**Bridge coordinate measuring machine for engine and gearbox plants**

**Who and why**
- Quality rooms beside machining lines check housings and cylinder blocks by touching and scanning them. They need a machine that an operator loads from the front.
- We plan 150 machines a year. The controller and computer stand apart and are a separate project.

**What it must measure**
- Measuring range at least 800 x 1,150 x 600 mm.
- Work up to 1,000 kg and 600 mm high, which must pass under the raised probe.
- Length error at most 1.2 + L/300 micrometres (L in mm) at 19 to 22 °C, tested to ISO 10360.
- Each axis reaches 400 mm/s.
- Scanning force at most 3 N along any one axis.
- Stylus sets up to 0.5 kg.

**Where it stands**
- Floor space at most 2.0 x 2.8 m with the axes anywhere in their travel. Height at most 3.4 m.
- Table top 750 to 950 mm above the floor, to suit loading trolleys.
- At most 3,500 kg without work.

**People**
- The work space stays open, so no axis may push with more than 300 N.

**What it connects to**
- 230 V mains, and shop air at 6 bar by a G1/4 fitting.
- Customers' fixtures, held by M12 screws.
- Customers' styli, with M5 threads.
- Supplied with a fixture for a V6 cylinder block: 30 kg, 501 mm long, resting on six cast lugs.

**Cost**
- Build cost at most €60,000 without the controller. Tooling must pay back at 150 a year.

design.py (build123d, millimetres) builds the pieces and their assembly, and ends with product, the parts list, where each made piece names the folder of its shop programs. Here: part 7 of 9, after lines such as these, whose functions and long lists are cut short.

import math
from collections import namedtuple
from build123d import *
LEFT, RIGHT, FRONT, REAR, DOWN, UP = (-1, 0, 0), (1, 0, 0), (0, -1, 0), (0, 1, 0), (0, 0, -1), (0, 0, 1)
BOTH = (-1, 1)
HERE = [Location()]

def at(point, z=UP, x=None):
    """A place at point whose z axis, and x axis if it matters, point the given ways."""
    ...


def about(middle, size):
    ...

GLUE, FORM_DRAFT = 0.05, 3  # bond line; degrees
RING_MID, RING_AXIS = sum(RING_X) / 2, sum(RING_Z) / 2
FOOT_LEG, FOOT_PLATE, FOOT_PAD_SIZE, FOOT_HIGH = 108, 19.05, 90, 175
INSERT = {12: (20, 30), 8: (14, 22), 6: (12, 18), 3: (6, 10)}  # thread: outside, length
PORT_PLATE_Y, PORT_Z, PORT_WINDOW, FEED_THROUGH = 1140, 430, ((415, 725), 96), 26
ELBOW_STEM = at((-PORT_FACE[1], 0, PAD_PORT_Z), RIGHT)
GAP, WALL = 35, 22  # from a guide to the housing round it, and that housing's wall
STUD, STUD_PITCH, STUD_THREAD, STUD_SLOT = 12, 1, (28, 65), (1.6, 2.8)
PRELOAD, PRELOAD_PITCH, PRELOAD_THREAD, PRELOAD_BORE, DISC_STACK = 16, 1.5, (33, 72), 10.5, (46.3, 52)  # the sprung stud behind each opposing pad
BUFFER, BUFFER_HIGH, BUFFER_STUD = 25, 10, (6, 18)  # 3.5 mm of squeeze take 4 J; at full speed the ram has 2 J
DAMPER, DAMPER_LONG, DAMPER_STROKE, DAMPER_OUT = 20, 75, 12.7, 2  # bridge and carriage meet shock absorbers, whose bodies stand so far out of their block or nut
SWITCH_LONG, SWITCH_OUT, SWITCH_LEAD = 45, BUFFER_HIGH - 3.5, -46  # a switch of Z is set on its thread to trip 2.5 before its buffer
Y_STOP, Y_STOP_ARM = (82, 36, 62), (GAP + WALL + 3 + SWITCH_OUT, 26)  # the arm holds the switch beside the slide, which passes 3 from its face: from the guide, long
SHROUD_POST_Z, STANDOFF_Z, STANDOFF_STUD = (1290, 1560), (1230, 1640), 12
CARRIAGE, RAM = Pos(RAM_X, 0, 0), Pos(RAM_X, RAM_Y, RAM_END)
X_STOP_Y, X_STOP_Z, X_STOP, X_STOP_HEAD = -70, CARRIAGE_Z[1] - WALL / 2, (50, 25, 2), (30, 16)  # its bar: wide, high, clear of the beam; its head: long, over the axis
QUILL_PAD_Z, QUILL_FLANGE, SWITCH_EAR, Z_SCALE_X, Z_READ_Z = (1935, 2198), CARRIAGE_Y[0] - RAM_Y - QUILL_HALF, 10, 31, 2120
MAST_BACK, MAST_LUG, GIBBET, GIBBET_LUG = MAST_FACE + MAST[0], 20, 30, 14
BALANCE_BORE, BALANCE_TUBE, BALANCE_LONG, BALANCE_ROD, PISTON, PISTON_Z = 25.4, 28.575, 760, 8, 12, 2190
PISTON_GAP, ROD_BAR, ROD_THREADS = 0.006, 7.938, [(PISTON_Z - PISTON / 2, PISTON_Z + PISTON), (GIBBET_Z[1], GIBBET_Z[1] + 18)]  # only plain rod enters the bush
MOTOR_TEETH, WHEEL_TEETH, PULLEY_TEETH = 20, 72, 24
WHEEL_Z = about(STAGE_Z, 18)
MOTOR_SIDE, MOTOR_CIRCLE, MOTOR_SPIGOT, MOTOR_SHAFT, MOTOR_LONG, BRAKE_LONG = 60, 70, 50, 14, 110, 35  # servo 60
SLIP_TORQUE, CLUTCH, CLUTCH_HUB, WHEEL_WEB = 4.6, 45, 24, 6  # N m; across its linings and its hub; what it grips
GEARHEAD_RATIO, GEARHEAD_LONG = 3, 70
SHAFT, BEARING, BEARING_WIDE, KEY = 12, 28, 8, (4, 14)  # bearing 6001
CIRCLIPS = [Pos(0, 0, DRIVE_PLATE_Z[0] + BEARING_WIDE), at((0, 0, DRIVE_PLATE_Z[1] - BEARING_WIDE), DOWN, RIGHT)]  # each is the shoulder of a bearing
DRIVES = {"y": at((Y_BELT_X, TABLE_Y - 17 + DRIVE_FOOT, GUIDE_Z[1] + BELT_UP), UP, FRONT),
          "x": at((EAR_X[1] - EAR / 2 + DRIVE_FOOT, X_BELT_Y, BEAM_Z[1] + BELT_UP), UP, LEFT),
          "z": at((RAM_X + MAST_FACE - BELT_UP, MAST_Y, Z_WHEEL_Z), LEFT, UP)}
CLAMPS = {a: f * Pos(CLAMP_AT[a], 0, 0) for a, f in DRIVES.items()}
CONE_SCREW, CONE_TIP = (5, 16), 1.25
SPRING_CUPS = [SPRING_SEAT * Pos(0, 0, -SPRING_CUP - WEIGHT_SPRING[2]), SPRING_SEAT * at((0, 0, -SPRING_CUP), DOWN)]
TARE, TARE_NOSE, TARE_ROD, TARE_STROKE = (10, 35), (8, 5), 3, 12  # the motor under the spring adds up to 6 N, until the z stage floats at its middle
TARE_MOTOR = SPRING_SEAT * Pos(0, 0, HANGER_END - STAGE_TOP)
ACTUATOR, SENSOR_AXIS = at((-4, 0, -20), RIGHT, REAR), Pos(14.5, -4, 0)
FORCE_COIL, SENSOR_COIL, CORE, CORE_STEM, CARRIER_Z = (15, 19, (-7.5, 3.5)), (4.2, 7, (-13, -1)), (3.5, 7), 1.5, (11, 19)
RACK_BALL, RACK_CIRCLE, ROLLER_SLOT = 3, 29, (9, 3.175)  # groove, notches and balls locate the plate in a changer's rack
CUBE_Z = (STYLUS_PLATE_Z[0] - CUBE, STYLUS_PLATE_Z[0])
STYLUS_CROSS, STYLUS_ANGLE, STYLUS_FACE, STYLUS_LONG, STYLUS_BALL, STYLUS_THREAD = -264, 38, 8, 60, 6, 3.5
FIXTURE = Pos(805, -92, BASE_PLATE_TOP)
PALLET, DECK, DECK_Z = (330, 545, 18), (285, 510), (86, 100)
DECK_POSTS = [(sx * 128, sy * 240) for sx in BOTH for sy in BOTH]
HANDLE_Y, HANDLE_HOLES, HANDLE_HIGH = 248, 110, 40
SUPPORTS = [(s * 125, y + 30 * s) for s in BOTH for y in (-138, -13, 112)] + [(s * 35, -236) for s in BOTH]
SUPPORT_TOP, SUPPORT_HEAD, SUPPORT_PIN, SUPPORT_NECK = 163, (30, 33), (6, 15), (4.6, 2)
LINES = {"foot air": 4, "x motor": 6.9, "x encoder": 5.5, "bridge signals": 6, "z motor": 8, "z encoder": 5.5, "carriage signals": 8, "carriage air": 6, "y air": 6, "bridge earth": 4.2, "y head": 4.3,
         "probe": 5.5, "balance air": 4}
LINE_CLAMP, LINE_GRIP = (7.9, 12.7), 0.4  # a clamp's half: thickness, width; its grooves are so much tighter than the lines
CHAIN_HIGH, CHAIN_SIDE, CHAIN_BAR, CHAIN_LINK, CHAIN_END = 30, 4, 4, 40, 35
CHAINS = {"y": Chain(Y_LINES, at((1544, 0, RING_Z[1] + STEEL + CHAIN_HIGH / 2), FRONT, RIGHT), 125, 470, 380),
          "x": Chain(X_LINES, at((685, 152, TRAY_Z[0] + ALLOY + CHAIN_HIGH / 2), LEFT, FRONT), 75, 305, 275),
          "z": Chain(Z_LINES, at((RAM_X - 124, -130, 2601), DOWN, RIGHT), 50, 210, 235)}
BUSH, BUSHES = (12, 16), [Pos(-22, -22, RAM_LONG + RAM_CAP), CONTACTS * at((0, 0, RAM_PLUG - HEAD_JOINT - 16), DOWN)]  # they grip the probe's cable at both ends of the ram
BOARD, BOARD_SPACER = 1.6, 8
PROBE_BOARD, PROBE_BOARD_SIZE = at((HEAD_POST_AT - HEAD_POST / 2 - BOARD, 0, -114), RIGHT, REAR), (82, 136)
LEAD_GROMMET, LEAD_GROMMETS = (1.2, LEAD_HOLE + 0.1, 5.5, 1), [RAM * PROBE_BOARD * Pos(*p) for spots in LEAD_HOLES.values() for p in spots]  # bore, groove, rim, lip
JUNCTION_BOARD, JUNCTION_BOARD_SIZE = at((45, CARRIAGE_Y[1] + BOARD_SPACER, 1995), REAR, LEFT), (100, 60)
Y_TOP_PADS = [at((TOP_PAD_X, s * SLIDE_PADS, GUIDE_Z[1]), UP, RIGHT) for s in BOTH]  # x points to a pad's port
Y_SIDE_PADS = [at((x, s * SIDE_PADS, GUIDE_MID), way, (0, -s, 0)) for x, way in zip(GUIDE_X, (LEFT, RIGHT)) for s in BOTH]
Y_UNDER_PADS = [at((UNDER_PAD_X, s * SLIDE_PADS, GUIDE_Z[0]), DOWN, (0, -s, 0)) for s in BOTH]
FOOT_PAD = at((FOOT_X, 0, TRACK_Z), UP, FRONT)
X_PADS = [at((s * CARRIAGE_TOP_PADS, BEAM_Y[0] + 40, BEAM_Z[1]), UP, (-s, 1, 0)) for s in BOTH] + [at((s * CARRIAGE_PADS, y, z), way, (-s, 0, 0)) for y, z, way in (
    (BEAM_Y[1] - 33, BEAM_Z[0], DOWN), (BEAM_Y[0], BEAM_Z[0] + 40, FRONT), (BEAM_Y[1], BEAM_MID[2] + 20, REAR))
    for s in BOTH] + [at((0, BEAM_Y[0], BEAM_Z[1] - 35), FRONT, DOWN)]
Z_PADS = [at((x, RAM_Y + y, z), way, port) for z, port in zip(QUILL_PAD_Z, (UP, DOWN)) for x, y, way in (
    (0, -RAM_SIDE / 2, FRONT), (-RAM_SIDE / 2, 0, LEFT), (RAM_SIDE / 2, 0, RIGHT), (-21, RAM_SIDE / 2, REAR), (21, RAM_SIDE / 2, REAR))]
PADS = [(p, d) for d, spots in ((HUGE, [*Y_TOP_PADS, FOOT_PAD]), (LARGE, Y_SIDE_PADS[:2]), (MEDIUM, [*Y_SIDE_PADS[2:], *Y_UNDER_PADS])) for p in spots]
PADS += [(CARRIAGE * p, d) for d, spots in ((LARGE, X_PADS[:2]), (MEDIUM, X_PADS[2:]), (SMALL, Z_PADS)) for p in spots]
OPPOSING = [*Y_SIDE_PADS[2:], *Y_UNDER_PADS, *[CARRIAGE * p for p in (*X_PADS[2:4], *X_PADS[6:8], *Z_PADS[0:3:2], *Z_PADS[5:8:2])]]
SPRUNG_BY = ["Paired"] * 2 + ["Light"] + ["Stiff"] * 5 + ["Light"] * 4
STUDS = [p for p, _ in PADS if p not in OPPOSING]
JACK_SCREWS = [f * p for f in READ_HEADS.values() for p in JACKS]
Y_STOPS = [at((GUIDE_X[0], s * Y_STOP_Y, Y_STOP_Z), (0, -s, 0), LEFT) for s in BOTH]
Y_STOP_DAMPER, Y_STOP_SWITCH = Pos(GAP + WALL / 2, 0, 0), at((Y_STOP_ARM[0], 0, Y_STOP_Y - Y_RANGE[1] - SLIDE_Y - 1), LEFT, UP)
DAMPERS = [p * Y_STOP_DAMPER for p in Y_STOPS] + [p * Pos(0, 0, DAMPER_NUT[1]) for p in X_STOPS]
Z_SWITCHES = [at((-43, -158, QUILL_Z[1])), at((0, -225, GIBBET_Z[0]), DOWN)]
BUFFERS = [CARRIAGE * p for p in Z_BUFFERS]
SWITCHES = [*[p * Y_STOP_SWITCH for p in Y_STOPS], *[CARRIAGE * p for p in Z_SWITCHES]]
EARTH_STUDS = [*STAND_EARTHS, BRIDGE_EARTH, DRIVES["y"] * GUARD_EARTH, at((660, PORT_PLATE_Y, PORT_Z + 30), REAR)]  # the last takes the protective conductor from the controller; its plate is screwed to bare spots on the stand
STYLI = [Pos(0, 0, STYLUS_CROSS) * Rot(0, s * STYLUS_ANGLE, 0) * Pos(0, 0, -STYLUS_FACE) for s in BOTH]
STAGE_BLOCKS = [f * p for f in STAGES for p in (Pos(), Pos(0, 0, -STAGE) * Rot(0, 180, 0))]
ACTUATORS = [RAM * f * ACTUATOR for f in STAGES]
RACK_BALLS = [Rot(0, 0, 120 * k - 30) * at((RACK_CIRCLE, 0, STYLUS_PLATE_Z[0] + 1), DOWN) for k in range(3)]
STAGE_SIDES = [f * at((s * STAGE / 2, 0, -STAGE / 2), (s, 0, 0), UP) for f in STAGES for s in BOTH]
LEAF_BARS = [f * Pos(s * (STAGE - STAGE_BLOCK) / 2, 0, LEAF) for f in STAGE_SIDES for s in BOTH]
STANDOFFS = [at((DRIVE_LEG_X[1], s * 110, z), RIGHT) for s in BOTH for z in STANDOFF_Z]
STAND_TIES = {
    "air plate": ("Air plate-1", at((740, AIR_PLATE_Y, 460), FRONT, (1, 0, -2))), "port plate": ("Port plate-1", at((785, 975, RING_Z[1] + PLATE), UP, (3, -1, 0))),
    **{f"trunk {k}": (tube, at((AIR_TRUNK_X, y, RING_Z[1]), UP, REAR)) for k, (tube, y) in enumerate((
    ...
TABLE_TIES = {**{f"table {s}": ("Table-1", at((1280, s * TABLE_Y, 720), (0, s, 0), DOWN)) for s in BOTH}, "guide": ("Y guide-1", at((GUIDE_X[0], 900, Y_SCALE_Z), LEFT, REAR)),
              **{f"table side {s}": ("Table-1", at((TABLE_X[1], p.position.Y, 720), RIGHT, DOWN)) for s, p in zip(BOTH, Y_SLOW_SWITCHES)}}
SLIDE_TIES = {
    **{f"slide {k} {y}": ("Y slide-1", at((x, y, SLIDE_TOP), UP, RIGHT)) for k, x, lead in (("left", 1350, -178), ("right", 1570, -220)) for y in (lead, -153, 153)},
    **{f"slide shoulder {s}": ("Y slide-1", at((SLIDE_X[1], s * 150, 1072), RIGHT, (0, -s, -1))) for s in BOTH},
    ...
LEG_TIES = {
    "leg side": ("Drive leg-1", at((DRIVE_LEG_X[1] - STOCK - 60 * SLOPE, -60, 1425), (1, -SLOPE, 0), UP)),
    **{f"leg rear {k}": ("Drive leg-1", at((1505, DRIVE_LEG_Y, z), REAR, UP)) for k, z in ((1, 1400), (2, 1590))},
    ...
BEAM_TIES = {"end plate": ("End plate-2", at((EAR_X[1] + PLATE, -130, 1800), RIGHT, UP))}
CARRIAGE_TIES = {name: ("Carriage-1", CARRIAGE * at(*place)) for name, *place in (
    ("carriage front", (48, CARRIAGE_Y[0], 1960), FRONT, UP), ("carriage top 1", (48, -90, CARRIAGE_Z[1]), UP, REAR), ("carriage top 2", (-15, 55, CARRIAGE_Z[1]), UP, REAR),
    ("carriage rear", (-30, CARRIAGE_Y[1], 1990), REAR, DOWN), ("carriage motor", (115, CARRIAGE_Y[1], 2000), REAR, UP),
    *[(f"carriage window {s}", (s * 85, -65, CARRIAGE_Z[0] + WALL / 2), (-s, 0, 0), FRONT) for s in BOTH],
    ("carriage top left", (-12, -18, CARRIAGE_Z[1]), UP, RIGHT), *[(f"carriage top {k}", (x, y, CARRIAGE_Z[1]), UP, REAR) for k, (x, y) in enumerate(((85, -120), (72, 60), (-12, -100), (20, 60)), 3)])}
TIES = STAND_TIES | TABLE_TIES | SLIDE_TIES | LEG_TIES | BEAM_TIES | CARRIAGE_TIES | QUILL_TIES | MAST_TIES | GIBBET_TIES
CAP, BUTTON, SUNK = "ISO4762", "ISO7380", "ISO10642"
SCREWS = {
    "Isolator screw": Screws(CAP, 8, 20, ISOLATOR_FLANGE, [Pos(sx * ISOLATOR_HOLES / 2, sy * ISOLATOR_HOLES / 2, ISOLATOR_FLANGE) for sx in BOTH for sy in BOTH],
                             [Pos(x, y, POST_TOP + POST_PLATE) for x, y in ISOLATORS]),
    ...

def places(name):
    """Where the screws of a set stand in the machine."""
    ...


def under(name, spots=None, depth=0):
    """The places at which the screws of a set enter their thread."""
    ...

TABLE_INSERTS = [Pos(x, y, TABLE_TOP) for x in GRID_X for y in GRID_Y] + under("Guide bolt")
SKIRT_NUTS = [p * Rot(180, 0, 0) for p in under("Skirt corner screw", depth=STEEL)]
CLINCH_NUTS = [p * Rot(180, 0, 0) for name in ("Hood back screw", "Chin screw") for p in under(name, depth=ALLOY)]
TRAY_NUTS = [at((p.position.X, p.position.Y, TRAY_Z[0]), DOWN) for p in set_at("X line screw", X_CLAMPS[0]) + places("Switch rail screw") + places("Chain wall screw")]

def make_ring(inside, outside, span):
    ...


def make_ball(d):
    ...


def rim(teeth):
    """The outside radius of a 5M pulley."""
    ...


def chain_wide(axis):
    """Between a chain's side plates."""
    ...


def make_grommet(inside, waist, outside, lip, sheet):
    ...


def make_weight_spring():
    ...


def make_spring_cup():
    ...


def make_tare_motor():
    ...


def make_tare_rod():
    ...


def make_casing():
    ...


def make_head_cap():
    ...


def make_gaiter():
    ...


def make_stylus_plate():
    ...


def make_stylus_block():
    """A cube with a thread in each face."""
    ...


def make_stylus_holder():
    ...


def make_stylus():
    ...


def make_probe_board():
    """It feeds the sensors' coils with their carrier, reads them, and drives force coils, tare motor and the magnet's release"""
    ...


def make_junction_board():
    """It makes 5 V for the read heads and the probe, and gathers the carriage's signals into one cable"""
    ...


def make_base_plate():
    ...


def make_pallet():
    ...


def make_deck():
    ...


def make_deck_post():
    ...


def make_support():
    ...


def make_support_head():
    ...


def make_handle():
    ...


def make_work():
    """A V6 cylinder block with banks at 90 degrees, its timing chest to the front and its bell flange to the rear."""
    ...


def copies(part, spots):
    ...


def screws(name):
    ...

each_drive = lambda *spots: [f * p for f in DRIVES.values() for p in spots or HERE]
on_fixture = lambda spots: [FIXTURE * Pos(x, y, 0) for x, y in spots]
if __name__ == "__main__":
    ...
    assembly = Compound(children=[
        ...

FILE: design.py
        *copies(make_ring(CORE_STEM + GLUE, CORE[0], about(sum(SENSOR_COIL[2]) / 2, CORE[1])), [p * SENSOR_AXIS for p in ACTUATORS]),  # Sensor core
        RAM * SPRING_CUPS[0] * make_weight_spring(),  # Weight spring-1
        *copies(make_spring_cup(), [RAM * p for p in SPRING_CUPS]),  # Spring cup
        RAM * TARE_MOTOR * make_tare_motor(),  # Tare motor case-1
        RAM * TARE_MOTOR * make_tare_rod(),  # Tare motor rod-1
        RAM * PROBE_BOARD * make_probe_board(),  # Probe board-1
        *copies(make_grommet(*LEAD_GROMMET, BOARD), LEAD_GROMMETS),  # Lead grommet
        CARRIAGE * JUNCTION_BOARD * make_junction_board(),  # Junction board-1
        *copies(make_ring(3.2, 6, (0, BOARD_SPACER)), under("Junction board screw")),  # Board spacer
        *copies(make_ring(LINES["probe"] - LINE_GRIP, BUSH[0] + LINE_GRIP, (-BUSH[1], 0)), [RAM * p for p in BUSHES]),  # Cable bush
        RAM * make_casing(),  # Casing-1
        RAM * make_head_cap(),  # Head cap-1
        RAM * make_gaiter(),  # Gaiter-1
        RAM * make_stylus_plate(),  # Stylus plate-1
        *copies(make_ball(RACK_BALL), [RAM * p * Pos(0, 0, RACK_BALL / 2 - 2) for p in RACK_BALLS]),  # Rack ball
        RAM * make_stylus_block(),  # Stylus block-1
        RAM * make_stylus_holder(),  # Stylus holder-1
        *copies(make_stylus(), [RAM * p for p in STYLI]),  # Stylus
        make_base_plate(),  # Base plate-1
        FIXTURE * make_pallet(),  # Pallet-1
        *copies(make_deck_post(), on_fixture(DECK_POSTS)),  # Deck post
        FIXTURE * make_deck(),  # Deck-1
        *copies(make_handle(), on_fixture([(0, s * HANDLE_Y) for s in BOTH])),  # Handle
        *copies(make_support(), on_fixture(SUPPORTS)),  # Support
        *copies(make_support_head(), on_fixture(SUPPORTS)),  # Support head
        FIXTURE * make_work(),  # Cylinder block-1
        *screws("Isolator screw"),  # Isolator screw
        *screws("Side skirt screw"),  # Side skirt screw
        *screws("End skirt screw"),  # End skirt screw
        *screws("Skirt corner screw"),  # Skirt corner screw
        *screws("Service plate screw"),  # Service plate screw
        *screws("Air unit screw"),  # Air unit screw
        *screws("Distributor screw"),  # Distributor screw
        *screws("Left panel screw"),  # Left panel screw
        *screws("Left end screw"),  # Left end screw
        *screws("Cover screw"),  # Cover screw
        *screws("Cover tab screw"),  # Cover tab screw
        *screws("Cap screw"),  # Cap screw
        *screws("Outer panel screw"),  # Outer panel screw
        *screws("Strip screw"),  # Strip screw
        *screws("Wall screw"),  # Wall screw
        *screws("Top band screw"),  # Top band screw
        *screws("Grip screw"),  # Grip screw
        *screws("Catch screw"),  # Catch screw
        *screws("Guide bolt"),  # Guide bolt
        *screws("Track block screw"),  # Track block screw
        *screws("Track rail screw"),  # Track rail screw
        *screws("Track plate screw"),  # Track plate screw
        *screws("Track band screw"),  # Track band screw
        *screws("Stop screw"),  # Stop screw
        *screws("Keeper screw"),  # Keeper screw
        *screws("Drive leg bolt"),  # Drive leg bolt
        *screws("Yoke screw"),  # Yoke screw
        *screws("Beam bolt"),  # Beam bolt
        *screws("Tray screw"),  # Tray screw
        *screws("Tray sleeve screw"),  # Tray sleeve screw
        *screws("Leg post screw"),  # Leg post screw
        *screws("Cap post screw"),  # Cap post screw
        *screws("Inner shell screw"),  # Inner shell screw
        *screws("Column screw"),  # Column screw
        *screws("Read head screw"),  # Read head screw
        *screws("Drive screw"),  # Drive screw
        *screws("Motor screw"),  # Motor screw
        *screws("Motor plate screw"),  # Motor plate screw
        *screws("Wheel screw"),  # Wheel screw
        *screws("Idler block screw"),  # Idler block screw
        *screws("Idler screw"),  # Idler screw
        *screws("Clamp screw"),  # Clamp screw
        *screws("Clamp plate screw"),  # Clamp plate screw
        *screws("Guard screw"),  # Guard screw
        *screws("Trough screw"),  # Trough screw
        *screws("Chain arm screw"),  # Chain arm screw
        *screws("Chain angle screw"),  # Chain angle screw
        *screws("Y line screw"),  # Y line screw
        *screws("X line screw"),  # X line screw
        *screws("Riser screw"),  # Riser screw
        *screws("Manifold screw"),  # Manifold screw
        *screws("Regulator screw"),  # Regulator screw
        *screws("Z line screw"),  # Z line screw
        *screws("Chain bracket screw"),  # Chain bracket screw
        *screws("Ram arm screw"),  # Ram arm screw
        *screws("Mast bracket screw"),  # Mast bracket screw
        *screws("Z housing bolt"),  # Z housing bolt
        *screws("Mast screw"),  # Mast screw
        *screws("Gibbet screw"),  # Gibbet screw
        *screws("Hood bar screw"),  # Hood bar screw
        *screws("Hood side screw"),  # Hood side screw
        *screws("Shoulder screw"),  # Shoulder screw
        *screws("Chin screw"),  # Chin screw
        *screws("Hood back screw"),  # Hood back screw
        *screws("Front tie screw"),  # Front tie screw
        *screws("Roof tab screw"),  # Roof tab screw
        *screws("Head screw"),  # Head screw
        *screws("Head post screw"),  # Head post screw
        *screws("Hanger screw"),  # Hanger screw
        *screws("Casing screw"),  # Casing screw
        *screws("Leaf screw"),  # Leaf screw
        *screws("Actuator screw"),  # Actuator screw
        *screws("Stage screw"),  # Stage screw
        *screws("Probe board screw"),  # Probe board screw
        *screws("Junction board screw"),  # Junction board screw
        *screws("Base plate screw"),  # Base plate screw
        *screws("Pallet screw"),  # Pallet screw
        *screws("Deck screw"),  # Deck screw
    ])

    # ---- Pieces
    WHITE, GREY, BLACK = "#e9e9ec paint", "#c4c6c8 paint", "#1c1c1e paint"
    MILD, SHEET, BAR, AL_SHEET, CAST, STAINLESS = "mild steel S235", "steel DC01", "aluminium 6061-T6", "aluminium 5052-H32", "aluminium A356", "stainless steel 304"
    MADE = [
        (MILD, BLACK, "Side tube, End tube, Cross tube, Foot leg, Foot plate, Post, Isolator plate, Side arm, End arm, Left upright, Cover post, Right upright, Top rail, Head tube"),
        (SHEET, BLACK, "Side skirt, End skirt, Riser guard, Roll cover"),
        (SHEET, WHITE, "Left panel, Front cover, Rear cover, Front housing cap, Rear housing cap, Cap floor, Cap rim, Inner wall, Outer panel, Top strip, Flap, Flap cheek, Catch angle, Cover tab"),
        (MILD, WHITE, "Flap bracket, Wall tab"),
        (SHEET, "zinc steel", "Band clamp, Air plate, Port plate, Stage guard, Chain arm, Chain angle, Chain bracket, Ram arm"),
        ("galvanised steel DX51D", "zinc steel", "Trough, Band rail"),
        ("aluminium 6063-T6", WHITE, "Grip rail"),
        ("granite", "#34383a granite", "Table, Y guide"),
        ("stainless steel 303", "stainless steel", "Bearing sleeve, Preload screw, Head shank"),
        ("brass C360", "brass", "Piston, Core stem, Spring cup"),
        ("free-cutting steel 11SMnPb30", "zinc steel", "Magnet pot, Pole disc"),
        ("copper winding", "copper", "Force coil, Sensor coil"),
        ("spring steel", "steel", "Weight spring"),
        (STAINLESS, "stainless steel", "Balance rod, Balance tube, Stop plate"),
        (BAR, "black anodised", "Track block, Ram plug, Head flange, Head cap, Air pad 105, Air pad 75, Air pad 60, Air pad 40"),
        (AL_SHEET, BLACK, "Track rail, Track plate, End plate, Chain wall"),
        (AL_SHEET, GREY, "Tray, Left hood side, Right hood side, Hood back, Chin"),
        (AL_SHEET, WHITE, "Front column, Rear column"),
        ("ABS", GREY, "End cap, Leg outer shell, Leg inner shell, Shroud, Hood front, Left shoulder, Right shoulder"),
        (CAST, "aluminium", "Y slide, Drive leg, Support leg, Carriage, Z housing"),
        ("ceramic SiC", "#c4c6c8 ceramic", "Ram, Beam, Left beam end, Right beam end"),
        ("steel C45", "steel", "Ball stud, Ball pin, Countershaft"),
        ("bearing steel 100Cr6", "steel", "Pad seat"),
        ("stainless spring steel 301", "stainless steel", "Leaf"),
        (BAR, "#9fa3a0 anodised", "Casing, Stylus block"),
        ("stainless steel 430", "stainless steel", "Stylus plate"),
        ("silicone", "black rubber", "Gaiter"),
        ("FR4", "green plastic", "Probe board, Junction board"),
        ("acetal (POM)", "black plastic", "Support head, Y line clamp, Riser clamp, X line clamp, Z line clamp"),
        ("aluminium tooling plate", "aluminium", "Base plate"),
        (BAR, "aluminium", "Y stop, Keeper, Foot yoke, Beam plug, Cap post, Leg post, Shroud post, Standoff, Drive plate, Motor plate, Drive foot, Wheel, Idler block, Belt clamp, Clamp plate, "
                           "Mast, Mast bracket, Gibbet, Ram cap, Hood bar, Front tie, Roof tab, Head post, Hanger, Stage block, Coil carrier, Leaf bar, Stage link, Stylus seat, "
                           "Left X stop, Right X stop, Switch rail, Clutch wheel, Pallet, Deck post, Deck, Support"),
    ]
    pieces = {name: {"folder": name.lower().replace(" ", "_"), "material": material, "finish": finish} for material, finish, group in MADE for name in group.split(", ")}
    pieces |= {name: {"bought": f"{s.standard} M{s.d}x{s.length}", "finish": "blackened steel" if s.standard == CAP else "zinc steel"} for name, s in SCREWS.items()}
    pieces |= {name: {"bought": what} for name, what in {
        "Foot nut": "ISO4035 M20", "Inlet nut": "ISO4035 M20x1.5", "Absorber nut": "ISO4035 M20x1.5", "Stud nut": "ISO4035 M12x1", "Switch nut": "ISO4035 M8x1", "Rod nut": "ISO4035 M8", "Piston nut": "ISO4035 M8", "Clinch nut": "CLINCH M4",
        "Preload nut": "ISO4035 M16x1.5", "Socket nut": "ISO4035 M20x1.5", "Signal socket nut": "ISO4035 M16x1.5", "Earth nut": "ISO4032 M5", "Air unit nut": "ISO4032 M5", "Tray nut": "CLINCH M3", "Dowel": "ISO2338 8x24",
        "Bar set screw": "ISO4026 M5x8", "Pulley set screw": "ISO4026 M5x6", "Jack screw": "ISO4026 M4x25", "Key pin": "ISO2338 3x10", "Stylus stud": "ISO4026 M5x12",
        "Guide dowel": "ISO2338 16x40", "Beam dowel": "ISO2338 8x40", "Beam washer": "ISO7089 M10", "Ram pin": "ISO2338 6x20", "Head pin": "ISO2338 4x10",
        "Force magnet": "MAGNET 14x6", "Seat ball": "BALL 4", "Rack ball": "BALL 3", "Inner ring": "BEARING 6001", "Outer ring": "BEARING 6001"}.items()}
    motor = "AC servo motor 60 flange 230 V 400 W 1.27 N m 3000 rpm, rotor 0.67 kg cm2, with encoder and thermal protector"
    geared_motor = motor + f", and planetary gearhead {GEARHEAD_RATIO}:1, 3 arcmin"
    tare_motor = "micro linear actuator 10 round, 5 V 0.3 W DC gearmotor with self-locking lead screw, stroke 12, 20 N, 1 mm/s"
    brake_motor = motor + ", and 24 V holding brake"
    clutch = f"friction torque limiter {CLUTCH}, bore {SHAFT} keyed, 2 to 10 N m, set to {SLIP_TORQUE}"
    y_chain, x_chain, z_chain = [f"energy chain {chain_wide(a)} x {CHAIN_HIGH - 2 * CHAIN_BAR} inside, R {c.radius}, {c.lower + c.upper + math.pi * c.radius:.0f} long, with end brackets" for a, c in CHAINS.items()]
    for name, what, material, finish, grams in [
        ("Bellows left", "pleated way cover 428 x 402, 22 folds of 28, 522 long as fitted", "fabric", "#141416 paint", 900),
        ("Bellows right", "pleated way cover 428 x 402, 22 folds of 29, 652 long as fitted", "fabric", "#141416 paint", 900),
        ("Top band", "roll-up way cover, cross-stiff coated band 330 x 0.5, between two spring rollers 40 that pull 50 N and give 1700 each", "fabric", "#141416 paint", 1700),
        ("Track band", "coated cover band 48 x 1", "fabric", "#141416 paint", 115),
        ("Levelling foot", "levelling foot M20, pad 90, 25 kN", MILD, "zinc steel", 1200),
        ("Isolator", "levelling machine mount 260 square with damped elastomer pad, 2500 kg, 4 kN/mm", CAST, BLACK, 9500),
        ("Insert M12", "bonding insert for stone M12, 20 x 30", STAINLESS, "stainless steel", 45),
        ("Insert M8", "bonding insert for stone M8, 14 x 22", STAINLESS, "stainless steel", 17),
        ("Insert M6", "bonding insert for stone M6, 12 x 18", STAINLESS, "stainless steel", 11),
        ("Insert M3", "bonding insert for stone M3, 6 x 10", STAINLESS, "stainless steel", 1.3),
        ("Guide washer", "washer DIN 7349 13 x 30 x 6", MILD, "zinc steel", 27),
        ("Seat roller", "bearing needle roller 3 x 6, hardened to 60 HRC and lapped", "bearing steel 100Cr6", "steel", 0.33),
        ("Cone screw", "set screw with cone point ISO 4027 M5x16", "alloy steel 42CrMo4", "blackened steel", 1.8),
        ("Ram contacts", "contact block 12 x 10, four sprung gold pins, 2 A, moulded on its cable", "PBT-GF30", "black plastic", 2),
        ("Head contacts", "contact block 12 x 10, four gold pads, 2 A, with leads", "PBT-GF30", "black plastic", 2),
        ("Clutch hub", clutch, "steel C45", "blackened steel", 75),
        ("Clutch nut", clutch, "steel C45", "blackened steel", 60),
        ("Flat switch", "inductive proximity switch, flat 32 x 20 x 8, 24 V, 8 mm on aluminium", "zinc", "zinc steel", 20),
        ("End washer", "washer DIN 7349 5.3 x 15 x 2", MILD, "zinc steel", 2.4),
        ("Spacer", "spacer sleeve 14 x 5.5 x 35", "ABS", "black plastic", 5),
        ("Flap pin", "shoulder screw ISO 7379 8 x 6, M6", "alloy steel 42CrMo4", "blackened steel", 10),
        ("Stay pin", "shoulder screw ISO 7379 8 x 12, M6", "alloy steel 42CrMo4", "blackened steel", 12),
        ("Friction washer", "friction washer 20 x 8.2 x 3", "PA6", "black plastic", 0.9),
        ("Stay springs", "stack of 5 disc springs DIN 2093 C 16, FREE 4.5", "spring steel", "blackened steel", 2.3),
        ("Catch", "pot magnet 25, M5, 20 N", MILD, "zinc steel", 90),
        ("Air unit", "air service unit G1/4: shut-off valve, 5 um and 0.01 um filters, regulator with gauge, pressure switch 24 V", "aluminium A380", "#6e7a86 paint", 1900),
        ("Socket", "panel socket for the supply from the controller, feed-through, circular connector M17", "brass C360", "nickel", 60),
        ("Signal socket", "panel feed-through, circular connector M12", "brass C360", "nickel", 30),
        ("Distributor", "passive junction box, six M8 3-pin ports, four on a common supply and two wired singly to the M12 12-pin trunk", "PBT-GF30", "black plastic", 70),
        ("Temperature sensor", "surface temperature sensor Pt1000, three wires, with lead", "aluminium A380", "aluminium", 3),
        ("Air inlet", "bulkhead fitting G1/4 to push-in 8", "brass C360", "nickel", 75),
        ("Manifold", "push-in manifold, 2 x 6 and 10 x 4", "PBT-GF30", "#3a5f9e plastic", 55),
        ("Plug 4", "blanking plug for push-in 4", "PBT-GF30", "black plastic", 0.5),
        ("Plug 6", "blanking plug for push-in 6", "PBT-GF30", "black plastic", 1),
        ("Elbow", "push-in elbow M5 to 4, swivelling", "brass C360", "nickel", 6),
        ("Jet", "sapphire orifice 0.2 in a brass mount 3 x 3", "brass C360", "brass", 0.15),
        ("Paired disc springs", "stack of 5 nested pairs of disc springs DIN 2093 A 10, FREE 6.25", "spring steel", "blackened steel", 2.2),
        ("Stiff disc springs", "stack of 10 disc springs DIN 2093 A 10, FREE 7.5", "spring steel", "blackened steel", 2.2),
        ("Light disc springs", "stack of 11 disc springs DIN 2093 B 10, FREE 7.7", "spring steel", "blackened steel", 2),
        ("Y chain", y_chain, "PA6-GF30", "black plastic", 1100),
        ("Y chain end", y_chain, "PA6-GF30", "black plastic", 70),
        ("X chain", x_chain, "PA6-GF30", "black plastic", 520),
        ("X chain end", x_chain, "PA6-GF30", "black plastic", 40),
        ("Z chain", z_chain, "PA6-GF30", "black plastic", 330),
        ("Z chain end", z_chain, "PA6-GF30", "black plastic", 30),
        ("Regulator", "precision air regulator, relieving, 0.1 to 4 bar, push-in 4", "aluminium A380", "#6e7a86 paint", 140),
        ("Tie mount", "self-adhesive cable tie mount 19 x 19, with tie", "PA6", "black plastic", 1),
        ("Grommet", "grommet 6 x 9.5 x 1.9", "rubber EPDM", "black rubber", 0.4),
        ("Cable bush", "split cable bush 12 x 16 for a cable of 5.5", "rubber EPDM", "black rubber", 1.7),
        ("Lead grommet", "grommet 1.2 x 3.2 x 1.6", "rubber EPDM", "black rubber", 0.06),
        ("Rod clip", "grip ring, a clip for a plain shaft of 5/16 in", "spring steel", "blackened steel", 1),
        ("Rod seat", "conical seat washer DIN 6319 D 9.6", "steel C45", "blackened steel", 4),
        ("Rod washer", "spherical washer DIN 6319 C 8.4", "steel C45", "blackened steel", 3),
        ("Rod bush", "bronze bush 5/16 x 7/16 x 1/2, slip fit", "phosphor bronze", "phosphor bronze", 5),
        ("Tray sleeve", "spacer ring 7 x 5.2 x 2.2", STAINLESS, "stainless steel", 0.3),
        ("Board spacer", "spacer sleeve 6 x 3.2 x 8", "PA6", "white plastic", 0.2),
        ("Toothed washer", "toothed lock washer DIN 6797 A 5.3", "spring steel", "zinc steel", 0.2),
        ("Earth stud", "earthing stud M5 with collar", "brass C360", "brass", 5),
        ("Scale clamp", "datum clamp for a glass-ceramic scale", STAINLESS, "stainless steel", 1),
        ("Y scale", "glass-ceramic scale 15 x 3 x 1360, 20 um pitch", "quartz glass", "#c8a24a paint", 150),
        ("X scale", "glass-ceramic scale 15 x 3 x 960, 20 um pitch", "quartz glass", "#c8a24a paint", 105),
        ("Z scale", "glass-ceramic scale 15 x 3 x 750, 20 um pitch", "quartz glass", "#c8a24a paint", 85),
        ("Read head", "optical read head 5 V 0.5 W", "aluminium A380", BLACK, 40),
        ("Buffer", "rubber buffer 25 x 10, M6 x 18, 70 Shore A", "rubber NR", "black rubber", 16),
        ("Shock absorber", "hydraulic shock absorber M20x1.5, stroke 12.7, 41 J, for 25 to 230 kg", "steel C45", "blackened steel", 130),
        ("Limit switch", "inductive proximity switch M8x1, 24 V, 6 mm on aluminium", STAINLESS, "stainless steel", 15),
        ("Circlip", "internal circlip DIN 472 28 x 1.2", "spring steel", "blackened steel", 1.8),
        ("Key", "parallel key DIN 6885 A 4 x 4 x 14", "steel C45", "steel", 2),
        ("Belt pulley", "timing pulley 24-5M-15 with keyed bore 12", BAR, "aluminium", 55),
        ("Idler", "timing idler pulley 24-5M-15 with bore 28 for two bearings", BAR, "aluminium", 25),
        ("Motor pulley", "timing pulley 20-5M-15 with bore 14, tapped M5", BAR, "aluminium", 35),
        ("Motor case", geared_motor, "aluminium A380", BLACK, 2200),
        ("Motor shaft", geared_motor, "steel C45", "steel", 60),
        ("Brake motor case", brake_motor, "aluminium A380", BLACK, 1700),
        ("Brake motor shaft", brake_motor, "steel C45", "steel", 60),
        ("Tare motor case", tare_motor, STAINLESS, "stainless steel", 13),
        ("Tare motor rod", tare_motor, STAINLESS, "stainless steel", 1.5),
        ("Reduction belt", "timing belt 450-5M-15", "rubber CR", "black rubber", 25),
        ("Y belt", "steel-cord timing belt 5M-15, 3985 long", "rubber CR", "black rubber", 240),
        ("X belt", "steel-cord timing belt 5M-15, 3335 long", "rubber CR", "black rubber", 200),
        ("Z belt", "steel-cord timing belt 5M-15, 1880 long", "rubber CR", "black rubber", 110),
        ("Magnet", "permanent holding magnet 20 x 22 with release coil 5 V 1.8 W and leads, 80 N", MILD, "zinc steel", 45),
        ("Sensor core", "ferrite sleeve 3.5 x 1.55 x 7", "ferrite NiZn", "black", 0.3),
        ("Stylus holder", "two-way stylus holder, M5 to 2 x M3 at 76 degrees", STAINLESS, "stainless steel", 6),
        ("Stylus", "stylus M3, ruby ball 6, carbide stem, 60 long", STAINLESS, "#55585c paint", 7),
        ("Handle", "bridge handle, holes 110, M6", "PA6-GF30", "black plastic", 55),
        ("Cylinder block", "V6 cylinder block, the work that is measured", CAST, "#d4d4da paint", 30000),
    ]:
        pieces[name] = {"bought": what, "material": material, "finish": finish, "grams": grams}
    pieces["Cylinder block"]["prop"] = True  # it is the user's, not a purchase of the maker's
    pieces["Leaf"]["flexible"] = pieces["Circlip"]["flexible"] = True

    def threads(name, d, pitch, span, spots=HERE, male=False):
        ends = lambda p: [[round(v, 3) for v in (p * Pos(0, 0, z)).position] for z in span]
        pieces[name].setdefault("threads", []).extend({"male": male, "d": d, "pitch": pitch, "from": ends(p)[0], "to": ends(p)[1]} for p in spots)

    threads("Ball stud", STUD, STUD_PITCH, STUD_THREAD, male=True)
    threads("Preload screw", PRELOAD, PRELOAD_PITCH, PRELOAD_THREAD, male=True)
    for name, frame, pads in (("Y slide", Location(), Y_TOP_PADS + Y_SIDE_PADS), ("Keeper", Location(), Y_UNDER_PADS), ("Foot yoke", Location(), [FOOT_PAD]),
                              ("Carriage", CARRIAGE, X_PADS), ("Z housing", CARRIAGE, Z_PADS)):
        for place in pads:
            threads(name, *((PRELOAD, PRELOAD_PITCH) if frame * place in OPPOSING else (STUD, STUD_PITCH)), (GAP, GAP + WALL), [place])
    threads("Elbow", 5, 0.8, (0, -4), [ELBOW_STEM], male=True)
    for span in ((0, -9), (4, 14)):
        threads("Earth stud", 5, 0.8, span, male=True)
    for d, pitch in ((12, 1.75), (8, 1.25), (6, 1), (3, 0.5)):
        threads(f"Insert M{d}", d, pitch, (0, -INSERT[d][1]))
    threads("Levelling foot", 20, 2.5, (40, FOOT_HIGH), male=True)
    threads("Foot plate", 20, 2.5, (0, FOOT_PLATE))
    for name, switch, long in (("Y stop", Y_STOP_SWITCH, Y_STOP[0] - Y_STOP_ARM[0]), ("Z housing", Z_SWITCHES[0], SWITCH_EAR), ("Gibbet", Z_SWITCHES[1], GIBBET)):
        threads(name, 8, 1, (0, -long), [switch])
    for name in ("Flap pin", "Stay pin"):
        threads(name, 6, 1, (0, -9), male=True)
    threads("Catch", 5, 0.8, (0, 10))
    for name, d in (("Air inlet", 20), ("Socket", 20), ("Signal socket", 16)):
        threads(name, d, 1.5, (0, -FEED_THROUGH), male=True)
    threads("Air inlet", 13.16, 1.337, (8, -5))
    threads("Read head", 4, 0.7, (0, -12), under("Read head screw", SCREWS["Read head screw"].places))
    threads("Motor pulley", 5, 0.8, (MOTOR_SHAFT / 2, rim(MOTOR_TEETH)), [at((0, 0, 0), REAR)])
    threads("Buffer", BUFFER_STUD[0], 1, (0, -BUFFER_STUD[1]), male=True)
    threads("Shock absorber", DAMPER, 1.5, (DAMPER_OUT, DAMPER_OUT - DAMPER_LONG), male=True)
    threads("Y stop", DAMPER, 1.5, (0, -Y_STOP[1]), [Y_STOP_DAMPER])
    for name in ("Left X stop", "Right X stop"):
        threads(name, DAMPER, 1.5, (0, -X_STOP_HEAD[0]))
    threads("Cone screw", CONE_SCREW[0], 0.8, (0, 2 - CONE_SCREW[1]), male=True)
    for name in ("Clutch hub", "Clutch nut"):
        threads(name, CLUTCH_HUB, 1, (WHEEL_Z[0] + WHEEL_WEB, WHEEL_Z[1]), male=name == "Clutch hub")
    threads("Limit switch", 8, 1, (SWITCH_OUT, SWITCH_OUT - SWITCH_LONG), male=True)
    threads("Standoff", 8, 1.25, (-2, -STANDOFF_STUD), male=True)
    threads("Drive leg", 8, 1.25, (0, -STANDOFF_STUD), STANDOFFS)
    for span in ROD_THREADS:
        threads("Balance rod", 8, 1.25, span, male=True)
    threads("Support", SUPPORT_PIN[0], 1, (SUPPORT_TOP + SUPPORT_NECK[1], SUPPORT_TOP + SUPPORT_PIN[1]), male=True)
    threads("Support head", SUPPORT_PIN[0], 1, (SUPPORT_TOP, SUPPORT_TOP + SUPPORT_PIN[1] + 1))
    threads("Tare motor case", TARE_NOSE[0], 1, (0, TARE_NOSE[1]), male=True)
    threads("Hanger", TARE_NOSE[0], 1, (0, TARE_NOSE[1] + 1), [TARE_MOTOR])
    threads("Piston", 8, 1.25, about(0, PISTON))
    threads("Stylus holder", 5, 0.8, (CUBE_Z[0], CUBE_Z[0] + 5), male=True)
    threads("Stylus holder", 3, 0.5, (0, STYLUS_THREAD + 0.5), STYLI)
    threads("Stylus", 3, 0.5, (0, STYLUS_THREAD), male=True)
    threads("Handle", 6, 1, (PALLET[2], PALLET[2] + 12), [Pos(s * HANDLE_HOLES / 2, 0) for s in BOTH])

    # ---- Bodies, joins and order of assembly. Each copy joins its body in the step that puts it.
    bodies, joins = {"frame": []}, []

    def n(name, *numbers):
        return [f"{name}-{k}" for k in numbers or [1]]

    def run(name, first, last):
        return n(name, *range(first, last + 1))

    def coming(way, travel):
        return {"from": [round(v, 5) for v in Vector(way).normalized()], "travel": travel} if way else {}

    def put(body, names, way=None, travel=100, join=None, to=(), **more):
        """One step. join and to: how each copy is joined, and to which copy (one for all, or one each)."""
        bodies.setdefault(body, []).extend(names)
        joins.extend([name, to[k % len(to)], join] for k, name in enumerate(names) if join)
        return [{"put": names, **coming(way, travel), **more}]

    def group(name, steps, way=None, travel=100, **more):
        return [{"group": name, "steps": steps}, {"put": ["@" + name], **coming(way, travel), **more}]

    def axial(body, name, spots, travel, numbers=None, sense=1, join=None, to=()):
        """The steps that put copies along the z axes of their places."""
        ways = {}
        for k in range(1, len(spots) + 1) if numbers is None else numbers:
            ways.setdefault(tuple(round(v * sense, 5) + 0 for v in Plane(spots[k - 1]).z_dir), []).append(k)
        return [step for way, ks in ways.items() for step in put(body, n(name, *ks), way, travel, join, to)]

    def screwed(body, name, *numbers, travel=0):
        return axial(body, name, places(name), travel or SCREWS[name].length + 5, numbers or None)

    def pads(body, numbers, way=None, travel=120, **more):
        """Each pad gets its seat, its jet and its elbow, and is put in."""
        steps = []
        for k in numbers:
            frame, d = Plane(PADS[k - 1][0]), PADS[k - 1][1]
            pad = n(f"Air pad {d}", [size for _, size in PADS[:k]].count(d))
            fitted = put(body, n("Pad seat", k), frame.z_dir, 15, "glue", pad) + put(body, n("Jet", k), -frame.z_dir, 10, "glue", pad) + put(body, n("Elbow", k), frame.x_dir, 15)
            steps += group(f"pad {k}", put(body, pad) + fitted, way, travel, **more)
        return steps

    def studs(body, numbers):
        """The studs behind these pads, plain or sprung, with their lock nuts."""
        spots = [PADS[k - 1][0] for k in numbers]
        plain, sprung = [[kind.index(p) + 1 for p in spots if p in kind] for kind in (STUDS, OPPOSING)]
        steps = axial(body, "Ball stud", STUDS, 60, plain) + axial(body, "Stud nut", STUDS, 25, plain)
        for k in sprung:
            up, kind = Plane(OPPOSING[k - 1]).z_dir, SPRUNG_BY[k - 1]
            springs = n(f"{kind} disc springs", SPRUNG_BY[:k].count(kind))
            steps += group(f"preload {k}", put(body, n("Preload screw", k)) + put(body, springs, -up, 30) + put(body, n("Ball pin", k), -up, 30), up, 60)
        return steps + axial(body, "Preload nut", OPPOSING, 25, sprung)

    def head_screws(body, k):
        return axial(body, "Jack screw", JACK_SCREWS, 30, range(3 * k - 2, 3 * k + 1)) + screwed(body, "Read head screw", 2 * k - 1, 2 * k)

    def belt_clamp(body, k, way, travel):
        inward = Plane(CLAMPS["yxz"[k - 1]]).y_dir
        steps = put(body, n("Belt clamp", k)) + put(body, n("Clamp plate", k), inward, 20) + screwed(body, "Clamp plate screw", *range(4 * k - 3, 4 * k + 1))
        return group(f"belt clamp {k}", steps, way, travel) + screwed(body, "Clamp screw", 2 * k - 1, 2 * k)

    def line_clamp(body, name, screw, k, *cover):
        way = Plane(SCREWS[screw].frames[k - 1]).y_dir
        return [step for copy in n(name, 2 * k - 1, 2 * k) for step in put(body, [copy], way, 40)] + [*cover] + screwed(body, screw, 2 * k - 1, 2 * k)

    def chain(name, fixed, moving, way=UP):
        bodies.setdefault(moving, []).extend(n(f"{name} end"))
        step = put(fixed, n(name), way, 300)
        step[0]["put"] = n(name) + n(f"{name} end")
        return step

    def tie_mount(name):
        return f"Tie mount-{list(TIES).index(name) + 1}"

    def ties(body, mounts):
        return [step for name, (seat, place) in mounts.items() for step in put(body, [tie_mount(name)], Plane(place).z_dir, 15, "glue", [seat])]

    def earthed(body, *numbers):
        return [step for name in ("Earth stud", "Toothed washer", "Earth nut") for step in axial(body, name, EARTH_STUDS, 20, numbers)]

    def side_skirt(k, way):
        nuts = [j for j, p in enumerate(SKIRT_NUTS, len(CLINCH_NUTS) + 1) if (p.position.X - RING_MID) * way[0] > 0]
        return group(f"side skirt {k}", put(F, n("Side skirt", k)) + axial(F, "Clinch nut", CLINCH_NUTS + SKIRT_NUTS, 10, nuts, join="press", to=n("Side skirt", k)), way)

    def y_stop(k):
        steps = put(F, n("Y stop", k)) + axial(F, "Limit switch", SWITCHES, 40, [k], -1) + axial(F, "Switch nut", SWITCHES, 20, [k])
        return group(f"y stop {k}", steps + [step for name in ("Shock absorber", "Absorber nut") for step in axial(F, name, DAMPERS, 65, [k], -1)], LEFT)

    def x_stop(k, name):
        steps = put(B, n(name), UP) + screwed(B, "X stop screw", 2 * k - 1, 2 * k)
        return steps + [step for part in ("Shock absorber", "Absorber nut") for step in axial(B, part, DAMPERS, 90, [k + len(Y_STOPS)])]

    def switch_rail(k):
        steps = put(B, n("Switch rail", k)) + put(B, n("Flat switch", 2 * k + 1, 2 * k + 2), UP, 20) + screwed(B, "Flat switch screw", *range(4 * k + 1, 4 * k + 5))
        return group(f"switch rail {k}", steps, UP, 50) + screwed(B, "Switch rail screw", 2 * k - 1, 2 * k)

    def stop(body, k):
        """The k-th switch, with the buffer beside it."""
        return axial(body, "Buffer", BUFFERS, 65, [k - len(Y_STOPS)]) + [step for name in ("Limit switch", "Switch nut") for step in axial(body, name, SWITCHES, 65, [k])]

    def bearing(k, inner, outer, way, seat):
        bodies.setdefault(inner, []).extend(n("Inner ring", k))
        step = put(outer, n("Outer ring", k), way, 40, "press", seat)
        step[0]["put"] = n("Outer ring", k) + n("Inner ring", k)
        return step

    def drive(axis, base, way):
        k, frame = "yxz".index(axis) + 1, Plane(DRIVES[axis])
        up, side, shaft, rotor = frame.z_dir, frame.y_dir, f"{axis} countershaft", f"{axis} motor"
        case, output = (n("Brake motor case"), n("Brake motor shaft")) if axis == "z" else (n("Motor case", k), n("Motor shaft", k))
        bodies.setdefault(rotor, []).extend(output)
        wheel = n("Wheel") if axis == "z" else [f"Clutch {part}-{k}" for part in ("hub", "wheel", "nut")]
        motor_step = put(base, case, -up, 60)
        motor_step[0]["put"] = case + output
        return put(base, n("Drive foot", k), up) + group(f"{axis} drive", [
            *put(base, n("Drive plate", k)), *axial(base, "Circlip", each_drive(*CIRCLIPS), 20, (2 * k - 1, 2 * k), -1, "snap", n("Drive plate", k)),
            *bearing(2 * k - 1, shaft, base, -up, n("Drive plate", k)), *put(shaft, n("Bearing sleeve", k), up, 40),
            *bearing(2 * k, shaft, base, up, n("Drive plate", k)),
            *group(f"{axis} shaft", put(shaft, n("Countershaft", k)) + put(shaft, n("Key", 2 * k - 1), side, 20) + put(shaft, n("Belt pulley", k), up), -up),
            *put(shaft, n("Key", 2 * k), side, 20), *[step for copy in wheel for step in put(shaft, [copy], up, 40)], *put(shaft, n("End washer", k), up, 20), *screwed(shaft, "Wheel screw", k),
            *put(base, n("Motor plate", k), side, 60), *screwed(base, "Motor plate screw", 2 * k - 1, 2 * k),
            *motor_step, *screwed(base, "Motor screw", *range(4 * k - 3, 4 * k + 1)), *put(rotor, n("Motor pulley", k), up, 40),
            *put(rotor, n("Pulley set screw", k), side, 20), *put(base, n("Reduction belt", k), in_place="wound")], way, 200) + screwed(base, "Drive screw", 2 * k - 1, 2 * k)

    def idler(axis, base, way):
        k, up, wheel = "yxz".index(axis) + 1, Plane(DRIVES[axis]).z_dir, f"{axis} idler"
        seat = n("Idler", k)
        return group(f"{axis} idler", [
            *put(base, n("Idler block", k)), *group(f"{axis} idler wheel", put(wheel, seat) + bearing(2 * k + 6, base, wheel, -up, seat) + bearing(2 * k + 5, base, wheel, -up, seat), up, 40),
            *put(base, n("End washer", k + 3), up, 20), *screwed(base, "Idler screw", k)], way) + screwed(base, "Idler block screw", 2 * k - 1, 2 * k)

    def stage_half(k, lower, *more):
        """A block of the probe's k-th stage with its half of the drive."""
        body, pot, carrier, along = PROBE_BODIES[k - 1 + lower], n("Magnet pot", k), n("Coil carrier", k), Plane(ACTUATORS[k - 1]).z_dir
        steps = put(body, carrier) + put(body, n("Force coil", k), -along, 15, "glue", carrier) if lower else [
            *put(body, pot), *put(body, n("Force magnet", k) + n("Sensor coil", k), along, 20, "glue", pot), *put(body, n("Pole disc", k), along, 15, "glue", n("Force magnet", k))]
        block = 2 * k - 1 + lower
        return [*steps, *axial(body, "Stage block", STAGE_BLOCKS, 15, [block]), *screwed(body, "Actuator screw", 2 * block - 1, 2 * block), *more]

    def leaves(k):
        """What closes a stage: the sensor's core, and the two leaves with their bars and screws."""
        fixed, moving = PROBE_BODIES[k - 1:k + 1]
        core = put(moving, n("Core stem", k), join="glue", to=n("Coil carrier", k)) + axial(moving, "Sensor core", ACTUATORS, 15, [k], -1, "glue", n("Core stem", k))
        steps = group(f"core {k}", core, -Plane(ACTUATORS[k - 1]).z_dir, 45) + axial(fixed, "Leaf", STAGE_SIDES, 20, (2 * k - 1, 2 * k))
        for body, bars in ((fixed, (4 * k - 2, 4 * k)), (moving, (4 * k - 3, 4 * k - 1))):
            steps += axial(body, "Leaf bar", LEAF_BARS, 20, bars) + screwed(body, "Leaf screw", *[2 * bar - j for bar in bars for j in (1, 0)])
        return steps

    def tare():
        bodies["tare"] += n("Tare motor rod")
        step = put(R, n("Tare motor case"), DOWN, 20)
        step[0]["put"] = n("Tare motor case") + n("Tare motor rod")
        return step

    F, B, C, R = "frame", "bridge", "carriage", "ram"
    _, PZ, PX, PY = PROBE_BODIES = R, "probe z", "probe x", "probe y"
    stand = [
        *put(F, n("Side tube")), *put(F, n("End tube", 1, 2) + run("Cross tube", 1, 3), RIGHT, join="weld", to=n("Side tube")), *put(F, n("Side tube", 2), RIGHT),
        *put(F, run("Foot leg", 1, 4), DOWN, join="weld", to=n("Side tube", 1, 1, 2, 2)), *put(F, run("Foot plate", 1, 4), DOWN, join="weld", to=run("Foot leg", 1, 4)),
        *put(F, run("Post", 1, 5), UP, join="weld", to=n("Cross tube", 2, 1, 3, 1, 3)),
        *put(F, run("Isolator plate", 1, 3) + n("Foot plate", 5, 6), UP, join="weld", to=run("Post", 1, 5)),
        *put(F, run("Side arm", 1, 3), LEFT, join="weld", to=n("Side tube")), *put(F, run("Left upright", 1, 3), UP, join="weld", to=run("Side arm", 1, 3)),
        *put(F, run("End arm", 1, 4), FRONT, join="weld", to=n("End tube")), *put(F, run("End arm", 5, 8), REAR, join="weld", to=n("End tube", 2)),
        *put(F, run("Cover post", 1, 4), UP, join="weld", to=n("End arm", 1, 2, 5, 6)),
        *put(F, run("Right upright", 1, 3), UP, join="weld", to=n("Side tube", 2)), *put(F, n("Top rail"), UP), *put(F, n("Head tube", 1, 2), LEFT, join="weld", to=n("Top rail")),
        *put(F, run("Foot nut", 1, 4), DOWN), *put(F, run("Levelling foot", 1, 4), DOWN, 150), *put(F, n("Foot nut", 5, 6), UP), *put(F, n("Levelling foot", 5, 6), UP, 150),
        *put(F, run("Isolator", 1, 3), UP), *screwed(F, "Isolator screw"), *earthed(F, 1, 2),
        *put(F, n("Trough"), UP), *screwed(F, "Trough screw"), *chain("Y chain", F, B),
        *put(F, n("Air plate"), FRONT, 150), *put(F, n("Port plate"), REAR, 150), *screwed(F, "Service plate screw"), *put(F, n("Air unit"), FRONT), *screwed(F, "Air unit screw"),
        *put(F, n("Air unit nut", 1, 2), REAR, 15), *put(F, run("Socket", 1, 4) + run("Signal socket", 1, 9) + n("Air inlet"), REAR, 50),
        *put(F, run("Socket nut", 1, 4) + run("Signal socket nut", 1, 9) + n("Inlet nut"), FRONT, 40),
        *earthed(F, 5), *put(F, n("Earth nut", 7), FRONT, 15), *ties(F, STAND_TIES),
        *side_skirt(1, LEFT), *side_skirt(2, RIGHT), *screwed(F, "Side skirt screw"),
        *put(F, n("End skirt"), FRONT), *put(F, n("End skirt", 2), REAR), *screwed(F, "End skirt screw"), *screwed(F, "Skirt corner screw")]
    joins += [[name, "Side tube-2", "weld"] for name in n("End tube", 1, 2) + run("Cross tube", 1, 3)] + [[name, "Top rail-1", "weld"] for name in run("Right upright", 1, 3)]
    joins += [["Table-1", name, "rests"] for name in run("Isolator", 1, 3)] + [[name, "Table-1", "glue"] for name in n("Guide dowel", 1, 2)]
    granite = [
        *put(F, n("Table"), UP, 700), *put(F, run("Insert M12", 1, len(TABLE_INSERTS)) + run("Insert M6", 1, 4), UP, 40, "glue", n("Table")),
        *group("y guide", [*put(F, n("Y guide"), join="glue", to=n("Table")), *put(F, n("Insert M12", len(TABLE_INSERTS) + 1, len(TABLE_INSERTS) + 2), UP, 40, "glue", n("Y guide")),
                           *put(F, run("Guide washer", 1, 5), UP, 80, "glue", n("Y guide")), *put(F, n("Guide dowel", 1, 2), DOWN, 40, "glue", n("Y guide")),
                           *put(F, run("Insert M3", 1, 4), RIGHT, 20, "glue", n("Y guide"))], UP, 60),
        *put(F, n("Flat switch", 1, 2), RIGHT), *screwed(F, "Flat switch screw", 1, 2, 3, 4),
        *screwed(F, "Guide bolt", travel=210), *put(F, n("Insert M8", 1, 2) + n("Insert M6", 5, 6), UP, 40, "glue", n("Y guide")),
        # Of each scale only the two clamps are bonded; the scale itself floats on an adhesive tape
        *put(F, run("Insert M8", 3, 6), LEFT, 40, "glue", n("Y guide")), *put(F, n("Y scale"), LEFT, 30, "glue", n("Y guide")), *put(F, n("Scale clamp", 1, 2), LEFT, 30, "glue", n("Y guide")),
        *put(F, n("Temperature sensor"), LEFT, 30, "glue", n("Y guide")), *ties(F, TABLE_TIES), *put(F, n("Track block", 1, 2), UP), *screwed(F, "Track block screw", travel=100), *pads(B, [3], UP),
        *put(F, n("Track rail") + n("Track plate"), UP), *screwed(F, "Track rail screw"), *screwed(F, "Track plate screw")]
    legs = [
        *put(B, n("Y slide"), UP, 300), *put(B, n("Keeper"), DOWN, 60), *screwed(B, "Keeper screw"), *put(B, n("Read head"), REAR, 300), *head_screws(B, 1),
        *belt_clamp(B, 1, REAR, 100), *pads(B, (1, 4, 6, 8), FRONT, 150), *pads(B, (2, 5, 7, 9), REAR, 150), *studs(B, (1, 2, *range(4, 10))),
        *put(B, n("Chain arm"), RIGHT, 150), *screwed(B, "Chain arm screw"),
        *group("manifold", put(B, n("Manifold")) + put(B, n("Plug 4"), UP, 20, "press", n("Manifold")) + put(B, n("Plug 6"), REAR, 20, "press", n("Manifold")), UP, 150),
        *screwed(B, "Manifold screw", 1, 2), *earthed(B, 3), *ties(B, SLIDE_TIES),
        *y_stop(1), *y_stop(2), *screwed(F, "Stop screw"),
        *drive("y", F, UP), *idler("y", F, UP), *put(F, n("Y belt"), in_place="wound"),  # each long belt is a cut length whose ends meet in its clamp, and is drawn endless
        *group("guard", put(F, n("Stage guard")) + earthed(F, 4) + put(F, n("Earth nut", 6), FRONT, 15), UP, 50), *screwed(F, "Guard screw"),
        *put(B, n("Dowel", 1, 2), UP, 30, "press", n("Y slide")), *put(B, n("Drive leg"), UP), *screwed(B, "Drive leg bolt"),
        *group("support leg", [*put(B, n("Foot yoke")), *put(B, n("Ball stud", 3), DOWN, 60), *put(B, n("Stud nut", 3), DOWN, 30), *put(B, n("Support leg"), UP), *screwed(B, "Yoke screw")], UP, 150),
        *group("tray", put(B, n("Tray")) + put(B, run("Tray nut", 1, len(TRAY_NUTS)), DOWN, 10, "press", n("Tray")) + put(B, n("Grommet"), UP, 10, "snap", n("Tray")), UP, 400),
        *screwed(B, "Tray screw"), *put(B, n("Tray sleeve", 1, 2), UP, 15), *screwed(B, "Tray sleeve screw"),
        *switch_rail(1), *switch_rail(2), *chain("X chain", B, C),
        *put(B, n("Distributor"), FRONT, 50), *screwed(B, "Distributor screw"), *ties(B, LEG_TIES)]
    beam = [
        *group("beam", [
            *put(B, n("Beam")), *put(B, n("Left beam end"), LEFT, 100, "glue", n("Beam")), *put(B, n("Right beam end"), RIGHT, 100, "glue", n("Beam")),
            *put(B, n("Beam plug"), LEFT, 60, "glue", n("Left beam end")), *put(B, n("Beam plug", 2), RIGHT, 60, "glue", n("Right beam end")), *put(B, n("X scale"), REAR, 30, "glue", n("Beam")),
            *put(B, n("Scale clamp", 3, 4), REAR, 30, "glue", n("Beam")), *put(B, n("Temperature sensor", 2, 3), REAR, 30, "glue", n("Left beam end") + n("Right beam end")),
            *put(C, n("Carriage"), LEFT, 900), *put(C, n("Read head", 2), RIGHT, 220), *pads(C, [18], RIGHT, 220), *head_screws(C, 2), *belt_clamp(C, 2, RIGHT, 120),
            *pads(C, range(10, 18, 2), LEFT, 150), *pads(C, range(11, 18, 2), RIGHT, 150), *studs(C, range(10, 19)), *put(C, n("Chain angle"), REAR), *screwed(C, "Chain angle screw"),
            *put(C, n("Manifold", 2), FRONT), *screwed(C, "Manifold screw", 3, 4), *put(C, n("Regulator"), REAR), *screwed(C, "Regulator screw"),
            *put(C, run("Board spacer", 1, 4), REAR, 20), *put(C, n("Junction board"), REAR, 40), *screwed(C, "Junction board screw"), *ties(C, CARRIAGE_TIES)], UP, 400),
        *axial(B, "Beam washer", places("Beam bolt"), 20), *screwed(B, "Beam bolt"),
        *put(B, n("Beam dowel", 1, 2), LEFT, 50, "press", n("Support leg")), *put(B, n("Beam dowel", 3, 4), RIGHT, 50, "press", n("Drive leg")), *x_stop(1, "Left X stop"), *x_stop(2, "Right X stop"),
        *put(B, n("End plate"), LEFT, 40), *put(B, n("End plate", 2), RIGHT, 40), *screwed(B, "End plate screw"), *ties(B, BEAM_TIES),
        *drive("x", B, RIGHT), *idler("x", B, RIGHT), *put(B, n("X belt"), in_place="wound")]
